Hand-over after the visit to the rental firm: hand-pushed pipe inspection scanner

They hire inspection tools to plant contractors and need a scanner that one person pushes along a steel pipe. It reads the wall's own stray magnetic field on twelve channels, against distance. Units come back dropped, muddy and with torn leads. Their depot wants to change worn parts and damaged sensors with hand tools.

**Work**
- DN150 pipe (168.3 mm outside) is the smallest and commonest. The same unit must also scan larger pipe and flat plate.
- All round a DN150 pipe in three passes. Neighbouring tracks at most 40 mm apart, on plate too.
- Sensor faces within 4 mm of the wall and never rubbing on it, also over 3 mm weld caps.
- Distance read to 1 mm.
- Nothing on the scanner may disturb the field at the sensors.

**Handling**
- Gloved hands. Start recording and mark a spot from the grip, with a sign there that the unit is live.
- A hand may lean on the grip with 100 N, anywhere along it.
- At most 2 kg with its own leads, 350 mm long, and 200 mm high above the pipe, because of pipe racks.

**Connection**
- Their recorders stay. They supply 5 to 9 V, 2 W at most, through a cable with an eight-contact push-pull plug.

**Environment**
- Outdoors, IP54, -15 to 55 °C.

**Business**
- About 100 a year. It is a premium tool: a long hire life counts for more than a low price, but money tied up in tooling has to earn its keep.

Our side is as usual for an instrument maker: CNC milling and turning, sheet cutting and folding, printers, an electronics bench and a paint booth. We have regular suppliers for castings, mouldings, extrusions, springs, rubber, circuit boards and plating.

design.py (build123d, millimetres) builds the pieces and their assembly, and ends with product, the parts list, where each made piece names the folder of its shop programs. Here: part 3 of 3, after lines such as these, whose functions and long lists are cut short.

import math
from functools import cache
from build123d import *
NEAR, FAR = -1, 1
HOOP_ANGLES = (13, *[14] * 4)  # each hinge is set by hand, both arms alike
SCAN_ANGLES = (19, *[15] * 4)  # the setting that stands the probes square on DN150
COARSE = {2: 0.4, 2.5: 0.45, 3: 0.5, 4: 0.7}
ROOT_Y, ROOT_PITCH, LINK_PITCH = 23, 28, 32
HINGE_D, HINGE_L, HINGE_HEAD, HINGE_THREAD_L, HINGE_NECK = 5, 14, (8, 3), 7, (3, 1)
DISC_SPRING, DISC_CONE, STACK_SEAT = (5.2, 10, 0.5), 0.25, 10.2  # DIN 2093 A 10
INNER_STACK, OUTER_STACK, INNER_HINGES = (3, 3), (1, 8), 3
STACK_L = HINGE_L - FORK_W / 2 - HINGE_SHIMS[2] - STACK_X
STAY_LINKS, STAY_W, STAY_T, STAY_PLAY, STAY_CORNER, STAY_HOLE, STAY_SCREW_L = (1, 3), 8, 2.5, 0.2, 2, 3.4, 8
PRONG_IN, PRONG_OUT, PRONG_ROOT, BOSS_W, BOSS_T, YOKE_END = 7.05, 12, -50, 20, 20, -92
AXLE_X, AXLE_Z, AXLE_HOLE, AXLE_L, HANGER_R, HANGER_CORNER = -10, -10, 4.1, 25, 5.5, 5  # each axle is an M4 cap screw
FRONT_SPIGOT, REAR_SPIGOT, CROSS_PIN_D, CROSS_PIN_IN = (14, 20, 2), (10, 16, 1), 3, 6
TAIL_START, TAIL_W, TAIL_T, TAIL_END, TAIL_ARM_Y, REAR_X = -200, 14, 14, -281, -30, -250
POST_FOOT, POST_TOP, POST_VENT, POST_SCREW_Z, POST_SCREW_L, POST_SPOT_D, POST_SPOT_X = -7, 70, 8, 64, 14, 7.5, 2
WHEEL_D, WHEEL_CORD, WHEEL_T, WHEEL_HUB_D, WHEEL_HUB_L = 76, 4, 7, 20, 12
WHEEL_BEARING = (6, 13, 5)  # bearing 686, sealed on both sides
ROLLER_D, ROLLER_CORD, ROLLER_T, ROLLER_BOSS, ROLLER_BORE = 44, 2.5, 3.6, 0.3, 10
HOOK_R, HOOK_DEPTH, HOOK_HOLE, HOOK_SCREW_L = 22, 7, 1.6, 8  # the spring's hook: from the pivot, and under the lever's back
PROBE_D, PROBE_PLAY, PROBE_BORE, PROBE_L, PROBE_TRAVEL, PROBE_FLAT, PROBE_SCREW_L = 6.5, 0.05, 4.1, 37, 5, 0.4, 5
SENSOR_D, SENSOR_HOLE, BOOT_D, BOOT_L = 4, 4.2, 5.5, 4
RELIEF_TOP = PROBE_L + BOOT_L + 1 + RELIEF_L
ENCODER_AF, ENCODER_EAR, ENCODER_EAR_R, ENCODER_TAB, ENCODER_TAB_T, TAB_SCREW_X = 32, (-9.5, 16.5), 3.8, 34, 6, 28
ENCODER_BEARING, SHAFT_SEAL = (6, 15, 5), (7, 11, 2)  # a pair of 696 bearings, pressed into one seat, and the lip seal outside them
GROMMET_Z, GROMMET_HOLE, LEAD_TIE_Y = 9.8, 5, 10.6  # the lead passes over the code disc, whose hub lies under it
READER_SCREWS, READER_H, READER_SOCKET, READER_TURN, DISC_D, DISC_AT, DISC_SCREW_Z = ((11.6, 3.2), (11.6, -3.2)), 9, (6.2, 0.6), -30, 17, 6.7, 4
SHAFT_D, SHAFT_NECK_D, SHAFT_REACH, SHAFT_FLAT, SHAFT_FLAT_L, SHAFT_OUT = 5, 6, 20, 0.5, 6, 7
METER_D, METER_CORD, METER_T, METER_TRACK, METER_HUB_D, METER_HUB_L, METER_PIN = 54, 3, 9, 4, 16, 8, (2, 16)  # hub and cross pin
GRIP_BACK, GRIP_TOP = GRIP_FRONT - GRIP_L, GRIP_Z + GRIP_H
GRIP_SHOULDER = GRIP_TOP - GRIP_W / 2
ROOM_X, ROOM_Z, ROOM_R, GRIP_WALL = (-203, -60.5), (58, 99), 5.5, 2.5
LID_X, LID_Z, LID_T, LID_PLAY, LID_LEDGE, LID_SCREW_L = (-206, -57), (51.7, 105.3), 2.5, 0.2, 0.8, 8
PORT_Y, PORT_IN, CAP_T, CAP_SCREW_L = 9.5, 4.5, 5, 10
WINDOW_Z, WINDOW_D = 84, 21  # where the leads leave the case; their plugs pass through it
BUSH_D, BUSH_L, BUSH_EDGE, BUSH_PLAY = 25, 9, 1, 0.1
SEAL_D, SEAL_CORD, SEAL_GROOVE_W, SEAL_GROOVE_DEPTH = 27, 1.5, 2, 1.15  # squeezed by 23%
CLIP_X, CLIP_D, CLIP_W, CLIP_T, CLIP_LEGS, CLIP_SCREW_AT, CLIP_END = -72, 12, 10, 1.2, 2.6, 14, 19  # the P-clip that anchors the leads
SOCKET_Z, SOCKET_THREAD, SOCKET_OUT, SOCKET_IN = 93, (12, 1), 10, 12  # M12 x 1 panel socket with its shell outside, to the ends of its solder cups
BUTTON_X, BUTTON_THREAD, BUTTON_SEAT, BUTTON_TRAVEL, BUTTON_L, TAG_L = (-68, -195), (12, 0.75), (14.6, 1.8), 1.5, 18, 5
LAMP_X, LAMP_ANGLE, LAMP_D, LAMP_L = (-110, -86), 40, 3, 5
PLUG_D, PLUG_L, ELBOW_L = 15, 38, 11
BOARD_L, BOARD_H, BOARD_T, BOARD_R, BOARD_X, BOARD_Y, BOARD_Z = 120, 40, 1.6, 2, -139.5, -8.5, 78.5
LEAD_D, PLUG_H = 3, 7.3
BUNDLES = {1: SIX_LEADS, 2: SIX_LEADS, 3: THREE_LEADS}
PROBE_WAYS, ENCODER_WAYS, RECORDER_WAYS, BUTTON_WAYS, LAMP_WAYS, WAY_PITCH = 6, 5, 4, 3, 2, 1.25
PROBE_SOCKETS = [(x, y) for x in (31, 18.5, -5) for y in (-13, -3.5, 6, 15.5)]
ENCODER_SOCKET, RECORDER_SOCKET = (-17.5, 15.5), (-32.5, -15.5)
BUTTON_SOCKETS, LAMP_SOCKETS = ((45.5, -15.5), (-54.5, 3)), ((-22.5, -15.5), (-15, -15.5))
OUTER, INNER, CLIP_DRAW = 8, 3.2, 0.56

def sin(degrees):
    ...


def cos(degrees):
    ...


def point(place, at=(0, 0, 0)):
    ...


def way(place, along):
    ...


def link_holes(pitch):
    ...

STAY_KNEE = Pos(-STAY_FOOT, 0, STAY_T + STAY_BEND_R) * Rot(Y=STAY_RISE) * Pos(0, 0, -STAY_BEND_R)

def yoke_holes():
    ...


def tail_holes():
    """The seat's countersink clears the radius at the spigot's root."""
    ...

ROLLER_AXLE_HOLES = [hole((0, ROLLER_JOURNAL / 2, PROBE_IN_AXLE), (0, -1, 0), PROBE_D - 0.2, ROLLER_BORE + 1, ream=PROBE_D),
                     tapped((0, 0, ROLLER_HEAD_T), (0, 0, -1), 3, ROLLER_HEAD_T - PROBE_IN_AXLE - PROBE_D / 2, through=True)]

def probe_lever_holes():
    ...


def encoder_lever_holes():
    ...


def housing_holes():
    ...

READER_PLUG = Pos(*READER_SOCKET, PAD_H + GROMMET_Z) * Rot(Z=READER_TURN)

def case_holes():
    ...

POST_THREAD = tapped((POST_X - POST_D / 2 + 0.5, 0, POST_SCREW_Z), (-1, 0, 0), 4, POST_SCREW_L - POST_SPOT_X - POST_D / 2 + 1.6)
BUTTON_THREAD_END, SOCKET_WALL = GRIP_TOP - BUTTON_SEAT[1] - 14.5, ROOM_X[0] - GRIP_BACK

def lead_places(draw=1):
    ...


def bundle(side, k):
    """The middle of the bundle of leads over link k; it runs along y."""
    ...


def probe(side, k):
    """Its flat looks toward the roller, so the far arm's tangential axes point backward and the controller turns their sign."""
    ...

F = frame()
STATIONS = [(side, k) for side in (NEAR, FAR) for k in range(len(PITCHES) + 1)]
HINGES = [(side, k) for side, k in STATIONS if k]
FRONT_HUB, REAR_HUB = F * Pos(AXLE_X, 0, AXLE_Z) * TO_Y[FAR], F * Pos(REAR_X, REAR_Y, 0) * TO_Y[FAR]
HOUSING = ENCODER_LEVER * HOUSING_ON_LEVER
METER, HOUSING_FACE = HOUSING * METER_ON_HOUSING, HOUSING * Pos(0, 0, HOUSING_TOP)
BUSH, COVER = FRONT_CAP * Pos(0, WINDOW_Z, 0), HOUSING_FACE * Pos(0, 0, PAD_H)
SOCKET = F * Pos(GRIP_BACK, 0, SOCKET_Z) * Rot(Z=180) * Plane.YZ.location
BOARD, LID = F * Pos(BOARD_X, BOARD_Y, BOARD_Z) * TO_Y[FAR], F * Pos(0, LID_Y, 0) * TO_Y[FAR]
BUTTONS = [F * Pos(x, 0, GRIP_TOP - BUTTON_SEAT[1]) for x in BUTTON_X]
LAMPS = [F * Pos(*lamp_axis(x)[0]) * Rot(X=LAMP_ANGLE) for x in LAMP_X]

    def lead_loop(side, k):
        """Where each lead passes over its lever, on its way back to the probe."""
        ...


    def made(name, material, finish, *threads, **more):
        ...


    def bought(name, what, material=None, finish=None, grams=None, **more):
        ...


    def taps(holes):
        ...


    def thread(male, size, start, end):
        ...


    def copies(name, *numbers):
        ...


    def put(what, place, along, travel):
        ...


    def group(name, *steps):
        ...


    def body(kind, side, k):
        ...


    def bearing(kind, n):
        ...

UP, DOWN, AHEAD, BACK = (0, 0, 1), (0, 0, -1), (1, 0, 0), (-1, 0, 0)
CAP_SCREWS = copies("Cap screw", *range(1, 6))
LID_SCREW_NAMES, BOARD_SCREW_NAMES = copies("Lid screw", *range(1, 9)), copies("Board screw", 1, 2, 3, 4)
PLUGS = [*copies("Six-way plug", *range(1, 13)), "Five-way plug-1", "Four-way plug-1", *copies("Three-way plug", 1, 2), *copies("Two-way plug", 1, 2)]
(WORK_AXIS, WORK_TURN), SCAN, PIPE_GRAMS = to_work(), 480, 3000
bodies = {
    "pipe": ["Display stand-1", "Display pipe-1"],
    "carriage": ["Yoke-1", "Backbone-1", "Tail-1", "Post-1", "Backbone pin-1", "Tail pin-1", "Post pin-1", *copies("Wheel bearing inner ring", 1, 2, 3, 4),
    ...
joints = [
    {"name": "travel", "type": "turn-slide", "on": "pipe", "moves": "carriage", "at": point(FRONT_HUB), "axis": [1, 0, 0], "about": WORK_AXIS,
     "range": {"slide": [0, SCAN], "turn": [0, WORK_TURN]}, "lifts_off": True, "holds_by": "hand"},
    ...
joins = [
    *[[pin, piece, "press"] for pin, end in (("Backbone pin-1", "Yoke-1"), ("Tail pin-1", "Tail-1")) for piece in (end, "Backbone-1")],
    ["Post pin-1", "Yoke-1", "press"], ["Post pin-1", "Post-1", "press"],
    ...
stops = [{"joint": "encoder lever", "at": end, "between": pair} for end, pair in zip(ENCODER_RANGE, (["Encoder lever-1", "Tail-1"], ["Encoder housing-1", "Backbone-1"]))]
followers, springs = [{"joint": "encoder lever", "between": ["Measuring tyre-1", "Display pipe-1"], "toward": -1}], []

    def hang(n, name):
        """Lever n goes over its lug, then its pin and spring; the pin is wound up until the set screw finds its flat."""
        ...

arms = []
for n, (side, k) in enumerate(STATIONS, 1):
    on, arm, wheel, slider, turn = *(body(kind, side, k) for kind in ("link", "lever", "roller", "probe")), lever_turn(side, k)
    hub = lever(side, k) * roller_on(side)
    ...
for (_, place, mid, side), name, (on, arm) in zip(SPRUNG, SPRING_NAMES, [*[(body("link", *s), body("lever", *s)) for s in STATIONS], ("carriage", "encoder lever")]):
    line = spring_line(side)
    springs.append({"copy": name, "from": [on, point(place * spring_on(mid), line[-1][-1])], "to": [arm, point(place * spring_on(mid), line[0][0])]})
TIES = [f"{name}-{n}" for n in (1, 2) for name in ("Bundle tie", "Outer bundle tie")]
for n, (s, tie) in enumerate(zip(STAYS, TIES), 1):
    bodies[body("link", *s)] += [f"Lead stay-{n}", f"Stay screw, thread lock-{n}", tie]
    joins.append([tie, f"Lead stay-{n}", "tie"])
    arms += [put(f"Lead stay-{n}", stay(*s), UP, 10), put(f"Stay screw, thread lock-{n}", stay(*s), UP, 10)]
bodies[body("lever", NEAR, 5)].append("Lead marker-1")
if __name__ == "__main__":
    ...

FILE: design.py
    # One rail, 5 to 9 V at 0.15 A, comes from the recorder's battery by the recorder cable, the rear socket and the socket lead, with RS-485 beside it; that cable's screen ends on the socket's shell.
    # On the board it passes a resettable fuse and a series diode to two 3.3 V regulators: one for the logic, the amplifiers and the encoder, one for the excitation.
    # Fluxgates 1 to 12: 4 mA at 25 kHz from the bridge driver, each through two resistors of its own, and two pickups to the multiplexers; each lead's screen is earthed at its plug.
    # Encoder reader: 3.3 V, 20 mA, A and B to the controller by the encoder lead. Buttons and lamps: a twisted pair each.
    # There is no motor, so no brake or stop circuit. The recorder is an instrument of its own: its cable ends free
    def via(on, place, at, along):
        length = math.hypot(*along)
        return [on, point(place, at), way(place, [v / length for v in along])]

    def cable(d, *through):
        return {"d": d, "finish": "black rubber", "through": list(through)}

    def from_plug(at):
        return via("carriage", BOARD, (*at, BOARD_T + PLUG_H), UP)

    def out_of_grip(n):
        """From plug n on the board along under the lid, through the clip and the bush, and down in front of the cap."""
        (x, y), (u, v), (clip_u, clip_v), drop = (*PROBE_SOCKETS, ENCODER_SOCKET)[n], lead_places()[n], lead_places(CLIP_DRAW)[n], 17
        bend, beside = 3 * LEAD_D + 0.5, (0, -2.9, -5.8, 2.5)[n // 4]
        lane = [via("carriage", BOARD, (end + bend, y + (beside if end > x else beside / 3), BOARD_T + PLUG_H + bend), AHEAD) for end in sorted({x, PROBE_SOCKETS[0][0]})]
        clip = [via("carriage", F, (CLIP_X + end * CLIP_W / 2, clip_u, WINDOW_Z + clip_v), AHEAD) for end in (-1, 1)]
        return [from_plug((x, y)), *lane, *clip, via("carriage", BUSH, (u, v, 0), UP), via("carriage", BUSH, (u, v, BUSH_L), UP), via("carriage", BUSH, (u, -drop, CAP_T + 9 + drop + v), (0, -1, 0))]

    def in_bundle(k, link_k):
        r, angles = BUNDLES[link_k]
        return r * cos(angles[k]), 0, r * sin(angles[k])

    cables = []
    for n, (side, k) in enumerate(STATIONS):
        dx, _, dz = way(STAY_KNEE, in_bundle(k, 1))
        run = [via(body("link", side, j), bundle(side, j), in_bundle(k, j), (0, side, 0)) for j, (_, leads) in BUNDLES.items() if j <= k + 1 and k in leads]
        cables.append(cable(LEAD_D, *out_of_grip(n), via("carriage", F, (-28 + dx, side * (12 + 0.7 * dz), 38 + 0.7 * dz), (-0.45, 0.6 * side, -0.7)), *run,
                            via(body("lever", side, k), lead_loop(side, k), (0, 0, 0), BACK), *[via(body("probe", side, k), probe(side, k), (0, 0, z), DOWN) for z in (RELIEF_TOP, PROBE_L + BOOT_L)]))
    cables += [
        cable(LEAD_D, *out_of_grip(len(STATIONS)), via("carriage", F, (-36, 10, 36), (-0.8, 0.3, -0.6)), via("carriage", F, (-64, 15, 22), (-1, 0, 0)),
              via("carriage", F, (-108, -16, 30), (-0.8, -0.6, 0)), via("encoder lever", COVER, (0, ENCODER_AF / 2 + 14, GROMMET_Z), (0, -1, 0)),
              via("encoder lever", COVER, (0, LEAD_TIE_Y, GROMMET_Z), (0, -1, 0)), via("encoder lever", HOUSING_FACE * READER_PLUG, (-1.8, 0, 0), AHEAD)),
        cable(4.5, via("carriage", SOCKET, (0, -22, PLUG_L + ELBOW_L - 4), (0, -1, 0)), via("carriage", F, (-250, 26, 38), (0.2, 0.5, -0.8)),
              via("carriage", F, (-228, 40, -20), (0.4, 0.3, -0.85)), via("carriage", F, (-200, 100, -75), (0.2, 0.7, -0.7)), via("carriage", F, (-185, 128, -150), (0.1, 0, -1))),
        cable(2.4, from_plug(RECORDER_SOCKET), via("carriage", BOARD, (RECORDER_SOCKET[0] - 7.5, RECORDER_SOCKET[1], BOARD_T + PLUG_H + 7.5), BACK),
              via("carriage", SOCKET, (0, 0, -SOCKET_IN - 5), UP), via("carriage", SOCKET, (0, 0, -SOCKET_IN), UP)),
    ]
    for pole in (-1, 1):
        record, mark = [(x + pole * WAY_PITCH, y) for x, y in BUTTON_SOCKETS]
        lamps = [(x + pole * WAY_PITCH / 2, y) for x, y in LAMP_SOCKETS]
        over = BOARD_T + PLUG_H + 3.5
        cables += [cable(1, from_plug(record), via("carriage", BOARD, (record[0] + 3.5, record[1], over), AHEAD), via("carriage", BUTTONS[0], (-1.1, pole * 2.5, 1.5 - BUTTON_L - TAG_L), AHEAD)),
                   cable(1, from_plug(mark), via("carriage", BOARD, (mark[0], mark[1] - 3.5, over), (0, -1, 0)), via("carriage", BUTTONS[1], (0, pole * 2.5, -BUTTON_L - TAG_L), UP))]
        cables += [cable(1, from_plug((x, y)), via("carriage", BOARD, (x, y - 3.5, over), (0, -1, 0)), via("carriage", F, (x + BOARD_X + 6, 2 + pole * 0.6, GRIP_SHOULDER + 2), AHEAD),
                         via("carriage", place, (pole * 0.8 - 5, 0, -LAMP_L - 6), AHEAD), via("carriage", place, (pole * 0.8, 0, -LAMP_L), UP)) for (x, y), place in zip(lamps, LAMPS)]
    ROLLING = {"front wheel": WHEEL_D, "rear wheel": WHEEL_D, "measuring wheel": METER_D, **{body("roller", *s): ROLLER_D for s in STATIONS}}

    def hoop(angles, lift=0):
        return {**{body("link", side, k): angles[k - 1] - HOOP_ANGLES[k - 1] for side, k in HINGES}, **{body("probe", *s): lift for s in STATIONS}}

    def scan_to(x, seconds):
        return {"move": {"travel.slide": x, **{wheel: math.degrees(2 * x / d) for wheel, d in ROLLING.items()}}, "seconds": seconds, "steady": True}

    def press(button_name):
        return [{"move": {button_name: travel}, "seconds": 0.15} for travel in (BUTTON_TRAVEL, 0)]

    show = [{"move": hoop([0, *[5] * 4], PROBE_TRAVEL / 2), "seconds": 0.9}, {"move": {"travel.turn": WORK_TURN}, "seconds": 0.7}, {"move": hoop(SCAN_ANGLES), "seconds": 0.9}, *press("record button"),
            scan_to(SCAN / 2, 1.4), *press("mark button"), scan_to(SCAN, 1.4), {"move": {"travel.turn": 0, **hoop(HOOP_ANGLES)}, "seconds": 0.6}]

    def wheel_group(n, hub):
        return group(f"wheel {n}", {"put": [f"Main wheel-{n}"]}, put(f"Main tyre-{n}", hub, UP, 10), put(bearing("Wheel", 2 * n - 1), hub, DOWN, 10), put(bearing("Wheel", 2 * n), hub, UP, 10),
                     put(f"Axle spacer-{2 * n - 1}", hub, DOWN, 10), put(f"Axle spacer-{2 * n}", hub, UP, 10))

    scanner = [
        {"put": ["Yoke-1"]}, put("Backbone-1", F, BACK, 24), put("Backbone pin-1", F, UP, 24), put("Tail-1", F, BACK, 20), put("Tail pin-1", F, UP, 18),
        put("Post-1", F, UP, 20), put("Post pin-1", F, (0, -1, 0), 26),
        wheel_group(1, FRONT_HUB), put("@wheel 1", F, AHEAD, 70), put("Front axle, thread lock-1", FRONT_HUB, DOWN, 28),
        wheel_group(2, REAR_HUB), put("@wheel 2", REAR_HUB, UP, 10), put("Rear axle, thread lock-1", REAR_HUB, UP, 28),
        *arms, {"put": ["Lead marker-1"], "in_place": "threaded"},
        group("encoder", {"put": ["Encoder housing-1"]}, put(bearing("Encoder", 1), HOUSING, UP, 20), put("Bearing spacer-1", HOUSING, UP, 14),
              put(bearing("Encoder", 2), HOUSING, UP, 10), put("Encoder shaft-1", HOUSING, DOWN, 40),
              put("Shaft seal-1", HOUSING, DOWN, 42), put("Code disc-1", HOUSING, UP, 14), put("Disc set screw-1", HOUSING, AHEAD, 8), put("Encoder reader-1", HOUSING, AHEAD, 12), put(copies("Reader screw", 1, 2), HOUSING, UP, 15),
              put("Encoder gasket-1", HOUSING, UP, 15), group("cover", {"put": ["Encoder cover-1"]}, put("Encoder grommet-1", HOUSING, (0, 1, 0), 6), put("Encoder lead tie-1", HOUSING, DOWN, 20)),
              put("@cover", HOUSING, UP, 25), put(copies("Cover screw", 1, 2), HOUSING, UP, 30),
              group("meter", {"put": ["Measuring wheel-1"]}, put("Measuring tyre-1", METER, UP, 6), put("Measuring tyre-2", METER, DOWN, 6)),
              put("@meter", METER, UP, 20), put("Wheel pin-1", METER, AHEAD, 18), put("Encoder lever-1", HOUSING, (0, 1, 0), 15), put("Housing screw, thread lock-1", HOUSING, (0, 1, 0), 18)),
        put("@encoder", F, DOWN, 40), *hang(13, "@encoder")[1:],
        group("grip", {"put": ["Grip case-1"]}, *[put([f"Button body-{n}", f"Button-{n}"], F, UP, 25) for n in (1, 2)], put(copies("Lamp", 1, 2), LAMPS[0], UP, 8), put("Recorder socket-1", F, BACK, 14),
              group("board", {"put": ["Signal board-1"]}, put(PLUGS, BOARD, UP, 10)), put("@board", BOARD, UP, 30), put(BOARD_SCREW_NAMES, BOARD, UP, 32)),
        put("@grip", F, UP, 24), put("Post screw, thread lock-1", F, AHEAD, 24),
        # The leads pass through cap and bush and are laid in the grommet; their plugs go through seal and window and are latched through the open side
        group("lead entry", {"put": ["Front cap-1"]}, put("Lead bush-1", F, BACK, 12), put("Lead grommet-1", F, BACK, 12)),
        put("Lead clip-1", LID, UP, 26), put("Clip washer-1", LID, UP, 12), put("Clip screw, thread lock-1", LID, UP, 22),
        put("Lead seal-1", F, AHEAD, 6), put("@lead entry", F, AHEAD, 6), put(CAP_SCREWS, F, AHEAD, 12),
        put("Lid gasket-1", LID, UP, 6), put("Grip lid-1", LID, UP, 6), put(LID_SCREW_NAMES, LID, UP, 10),
        put(["Recorder plug-1", "Plug elbow-1"], F, BACK, 12), {"put": ["Grip tie-1"], "in_place": "tied"},
        {"put": TIES, "in_place": "tied"},
    ]

    ALUMINIUM, ACETAL, BRASS, RUBBER, STAINLESS = "aluminium 6061-T6", "acetal (POM)", "brass C360", "rubber EPDM", "stainless steel 316"
    CHAMPAGNE, BEIGE, TAN, CREAM, GREY = "#b8a78a anodised aluminium", "#d2b98c plastic", "#c9a466 plastic", "#e0d2b4 paint", "#a8a696 anodised aluminium"
    BLACK = "#202020 anodised aluminium"
    PLUG, BUTTON = "push-pull plug, 8 contacts, with elbow boot", "panel push button 12 mm, momentary, flush, 2 A"
    SPRING_PIN, SPRING_STAINLESS = "slotted spring pin ISO 8752 {} x {}, stainless", "stainless spring steel 301"
    SMALL_TIE = ("cable tie 2.5 x 100, nylon, 80 N", "pa66", "black plastic", 0.3)

    def disc_springs(name, nested, packs, newtons):
        free = packs * (nested * DISC_SPRING[2] + DISC_CONE)
        return bought(name, f"disc springs DIN 2093 A, 10 x 5.2 x 0.5, stainless, {packs} packs of {nested} in series, {free:g} free, {newtons} N at {STACK_L:g}", SPRING_STAINLESS, "stainless steel", 0.22 * nested * packs)

    def ceramic_bearing(kind, number, size, ring_grams):
        """Hard and non-magnetic; its C3 play leaves room for the press fit."""
        what = "ball bearing {}-2RS C3, {} x {} x {}, full ceramic, PTFE cage, light seals".format(number, *size)
        inner, outer = (bought(f"{kind} bearing {ring} ring", what, "zirconia ceramic", "white ceramic", grams) for ring, grams in zip(("inner", "outer"), ring_grams))
        return {**inner, **outer}

    product = {
        "name": "Hand-pushed pipe inspection scanner, metal magnetic memory, 12 channels",
        "yearly": 100,
        "pieces": {
            **bought("Display stand", "plastic stool 476 x 218", "PP", "#7d2618 plastic", 900, prop=True),
            **bought("Display pipe", "stainless pipe DN150, 168.3 x 0.6, with end bands", "stainless steel 304", "chrome", PIPE_GRAMS),
            **made("Yoke", ALUMINIUM, CHAMPAGNE, taps(yoke_holes())),
            **made("Backbone", ALUMINIUM, "#b9a590 anodised aluminium"),
            **made("Tail", ALUMINIUM, CHAMPAGNE, taps(tail_holes())),
            **made("Post", "aluminium 7075-T6", GREY),
            **bought("Backbone pin", SPRING_PIN.format(CROSS_PIN_D, BOSS_T), SPRING_STAINLESS, "stainless steel", 0.66, flexible=True),
            **bought("Tail pin", SPRING_PIN.format(CROSS_PIN_D, TAIL_T), SPRING_STAINLESS, "stainless steel", 0.46, flexible=True),
            **bought("Post pin", SPRING_PIN.format(CROSS_PIN_D, BOSS_T), SPRING_STAINLESS, "stainless steel", 0.66, flexible=True),
            **made("Main wheel", ACETAL, TAN),
            **bought("Main tyre", "ORING 65x4", RUBBER, "black rubber"),
            **ceramic_bearing("Wheel", 686, WHEEL_BEARING, (0.6, 1.5)),
            **made("Axle spacer", "stainless steel 303", "stainless steel"),
            **bought("Front axle, thread lock", f"ISO4762 M4x{AXLE_L}", STAINLESS), **bought("Rear axle, thread lock", f"ISO4762 M4x{AXLE_L}", STAINLESS),
            **made("Root link", ALUMINIUM, CHAMPAGNE, taps(link_holes(ROOT_PITCH))),
            **made("Hoop link", ALUMINIUM, CHAMPAGNE, taps(link_holes(LINK_PITCH))),
            **bought("Friction washer", "friction washer 5.2 x 11.5 x 1, phenolic cotton laminate, run dry", "phenolic laminate", "#5a3a1e plastic", 0.11),
            **bought("Thrust washer", "ISO7089 M5", STAINLESS),
            **bought("Hinge shims", "shim washers DIN 988, 5 x 10, stainless, a pack of 0.5 to 1.5 in steps of 0.1", STAINLESS, grams=0.46),
            **disc_springs("Hinge disc springs", *INNER_STACK, 950), **disc_springs("Outer hinge disc springs", *OUTER_STACK, 290),
            **bought("Hinge shoulder screw, thread lock", f"precision shoulder screw {HINGE_D} x {HINGE_L}, M4, stainless A4, blackened", STAINLESS, "blackened steel", 3.8,
                     threads=thread(True, (4, COARSE[4]), (0, 0, -HINGE_NECK[1]), (0, 0, -HINGE_THREAD_L))),
            **made("Lead stay", "aluminium 5052-H32", CHAMPAGNE),
            **bought("Stay screw, thread lock", f"ISO7380 M3x{STAY_SCREW_L}", STAINLESS),
            **made("Probe lever", ACETAL, BEIGE, taps(probe_lever_holes())),
            **made("Lever pin", "stainless steel 303", "stainless steel"),
            **bought("Pin set screw", "ISO4026 M3x4", STAINLESS),
            **made("Near lever spring", SPRING_STAINLESS, "stainless steel"),
            **made("Far lever spring", SPRING_STAINLESS, "stainless steel"),
            **bought("Hook screw", f"ISO7380 M3x{HOOK_SCREW_L}", "brass", "#4a2412 paint"),
            **made("Roller", ACETAL, TAN),
            **bought("Roller tyre", "ORING 37x2.5", RUBBER, "black rubber"),
            **made("Roller axle", BRASS, "brass", taps(ROLLER_AXLE_HOLES)),
            **made("Probe sleeve", BRASS, "brass"),
            **bought("Fluxgate", "two-axis fluxgate sensor, 2000 A/m, 680 ohm excitation, potted, with keyed boot", "epoxy", "black plastic", 1.5),
            **bought("Strain relief", "heat-shrink sleeve 9 to 3, adhesive-lined, 16 long", "polyolefin", "black plastic", 0.2),
            **bought("Probe set screw", f"ISO4026 M3x{PROBE_SCREW_L}", "brass", "brass"),
            **made("Encoder lever", ACETAL, BEIGE, taps(encoder_lever_holes())),
            **made("Encoder housing", ALUMINIUM, BLACK, taps(housing_holes())),
            **bought("Housing screw, thread lock", "ISO7380 M3x14", STAINLESS, "#4a2412 paint"),
            **ceramic_bearing("Encoder", 696, ENCODER_BEARING, (0.8, 2.2)),
            **made("Bearing spacer", ALUMINIUM, "aluminium"),
            **made("Encoder shaft", BRASS, "brass"),
            **bought("Shaft seal", "lip seal 7 x 11 x 2, springless, low friction", "rubber NBR", "black rubber", 0.2),
            **made("Measuring wheel", ACETAL, TAN),
            **bought("Wheel pin", SPRING_PIN.format(*METER_PIN), SPRING_STAINLESS, "stainless steel", 0.24, flexible=True),
            **bought("Measuring tyre", "ORING 46x3", RUBBER, "black rubber"),
            **bought("Code disc", "optical encoder code disc, 256 lines, on a hub for a 5 mm shaft", "aluminium", "aluminium", 2,
                     threads=[{"male": False, "d": 3, "pitch": 0.5, "from": [5, 0, DISC_SCREW_Z], "to": [SHAFT_D / 2, 0, DISC_SCREW_Z]}]),
            **bought("Disc set screw", "ISO4026 M3x3", "brass", "brass"),
            **bought("Encoder reader", "optical encoder reader, two channels, 3.3 V 20 mA", "PC", "black plastic", 1),
            **bought("Reader screw", "ISO4762 M2x12", STAINLESS),
            **made("Encoder gasket", "foam", "black rubber"),
            **made("Encoder cover", "PA12", "black plastic"),
            **bought("Cover screw", "ISO4762 M2.5x16", STAINLESS),
            **bought("Encoder grommet", "rubber grommet for a 5 mm hole, 5 x 3, 1.5 mm panel", "rubber", "black rubber", 0.19, flexible=True),
            **made("Grip case", ALUMINIUM, CREAM, taps([*case_holes(), POST_THREAD]), *[thread(False, BUTTON_THREAD, (x, 0, GRIP_TOP - BUTTON_SEAT[1]), (x, 0, BUTTON_THREAD_END)) for x in BUTTON_X],
                   thread(False, SOCKET_THREAD, (GRIP_BACK, 0, SOCKET_Z), (ROOM_X[0], 0, SOCKET_Z))),
            **made("Front cap", ALUMINIUM, GREY),
            **made("Grip lid", "aluminium 5052-H32", CREAM),
            **made("Lid gasket", "foam", "black rubber"),
            **bought("Cap screw", f"ISO10642 M3x{CAP_SCREW_L}", STAINLESS), **bought("Lid screw", f"ISO10642 M2.5x{LID_SCREW_L}", STAINLESS),
            **bought("Post screw, thread lock", f"ISO4762 M4x{POST_SCREW_L}", STAINLESS),
            **made("Signal board", "FR4", "green"), **bought("Board screw", "ISO4762 M2.5x6", STAINLESS),
            **bought("Six-way plug", "JST GH connector, 6 ways, 1 A, socket with keyed plug", "PA6", "white plastic", 0.35),
            **bought("Five-way plug", "JST GH connector, 5 ways, 1 A, socket with keyed plug", "PA6", "white plastic", 0.3),
            **bought("Four-way plug", "JST GH connector, 4 ways, 1 A, socket with keyed plug", "PA6", "white plastic", 0.27),
            **bought("Three-way plug", "JST GH connector, 3 ways, 1 A, socket with keyed plug", "PA6", "white plastic", 0.23),
            **bought("Two-way plug", "JST GH connector, 2 ways, 1 A, socket with keyed plug", "PA6", "white plastic", 0.2),
            **bought("Button body", BUTTON, "aluminium", BLACK, 5, threads=thread(True, BUTTON_THREAD, (0, 0, 0), (0, 0, -12))),
            **bought("Button", BUTTON, "aluminium", BLACK, 0.8),
            **bought("Lamp", "panel LED 3 mm with its resistor, 3.3 V 5 mA", "PC", "#7a5a20 plastic", 0.2),
            **made("Lead bush", ALUMINIUM, BLACK),
            **bought("Lead grommet", "rubber grommet 23.4 x 6, cut from EPDM sheet, 13 holes of 2.8 for 3 mm leads, each slit to the rim", RUBBER, "black rubber", 2.5, flexible=True),
            **bought("Lead seal", f"ORING {SEAL_D - 2 * SEAL_CORD:g}x{SEAL_CORD}", RUBBER, "black rubber"),
            **bought("Lead clip", "nylon P-clip 12 mm, 10 wide, M4, black", "pa6", "black plastic", 0.95, flexible=True),
            **bought("Clip washer", "ISO7089 M4", STAINLESS), **bought("Clip screw, thread lock", "ISO4762 M4x10", STAINLESS),
            **bought("Recorder socket", "push-pull panel socket M12 x 1, protruding shell, 8 contacts, 2 A", "brass", "nickel", 9, threads=thread(True, SOCKET_THREAD, (0, 0, 0), (0, 0, -SOCKET_WALL))),
            **bought("Recorder plug", PLUG, "brass", "chrome", 28), **bought("Plug elbow", PLUG, "TPU", "black plastic", 4),
            **bought("Grip tie", "cable tie 4.8 x 370, nylon, 220 N", "pa66", "black plastic", 2, flexible=True),
            **bought("Bundle tie", *SMALL_TIE, flexible=True), **bought("Outer bundle tie", *SMALL_TIE, flexible=True),
            **bought("Encoder lead tie", "nylon tie 2.5 wide, drawn tight round one 3 mm lead", *SMALL_TIE[1:]),
            **bought("Lead marker", "cable marker tag for a 3 mm lead", "silicone", "#d8b070 rubber", 0.3),
        },
        "bodies": bodies,
        "joins": joins,
        "joints": joints,
        "stops": stops,
        "followers": followers,
        "springs": springs,
        "cables": cables,
        "drives": [],  # a hand pushes it
        "tools": [{"on": "Fluxgate-1", "at": point(probe(NEAR, 0)), "payload_kg": 0}],
        "order": [{"put": ["Display stand-1"]}, {"put": ["Display pipe-1"], "from": [0, 0, 1], "travel": 60}, group("scanner", *scanner), put("@scanner", F, UP, 150)],
        "show": show,
        "carries": [{"on": ["Grip case-1"], "newtons": 100}],
        "spec": {"grams": 1800 + PIPE_GRAMS, "volts": 9, "watts": 2, "ip": 54, "use": "outdoor", "celsius": [-15, 55]},
    }
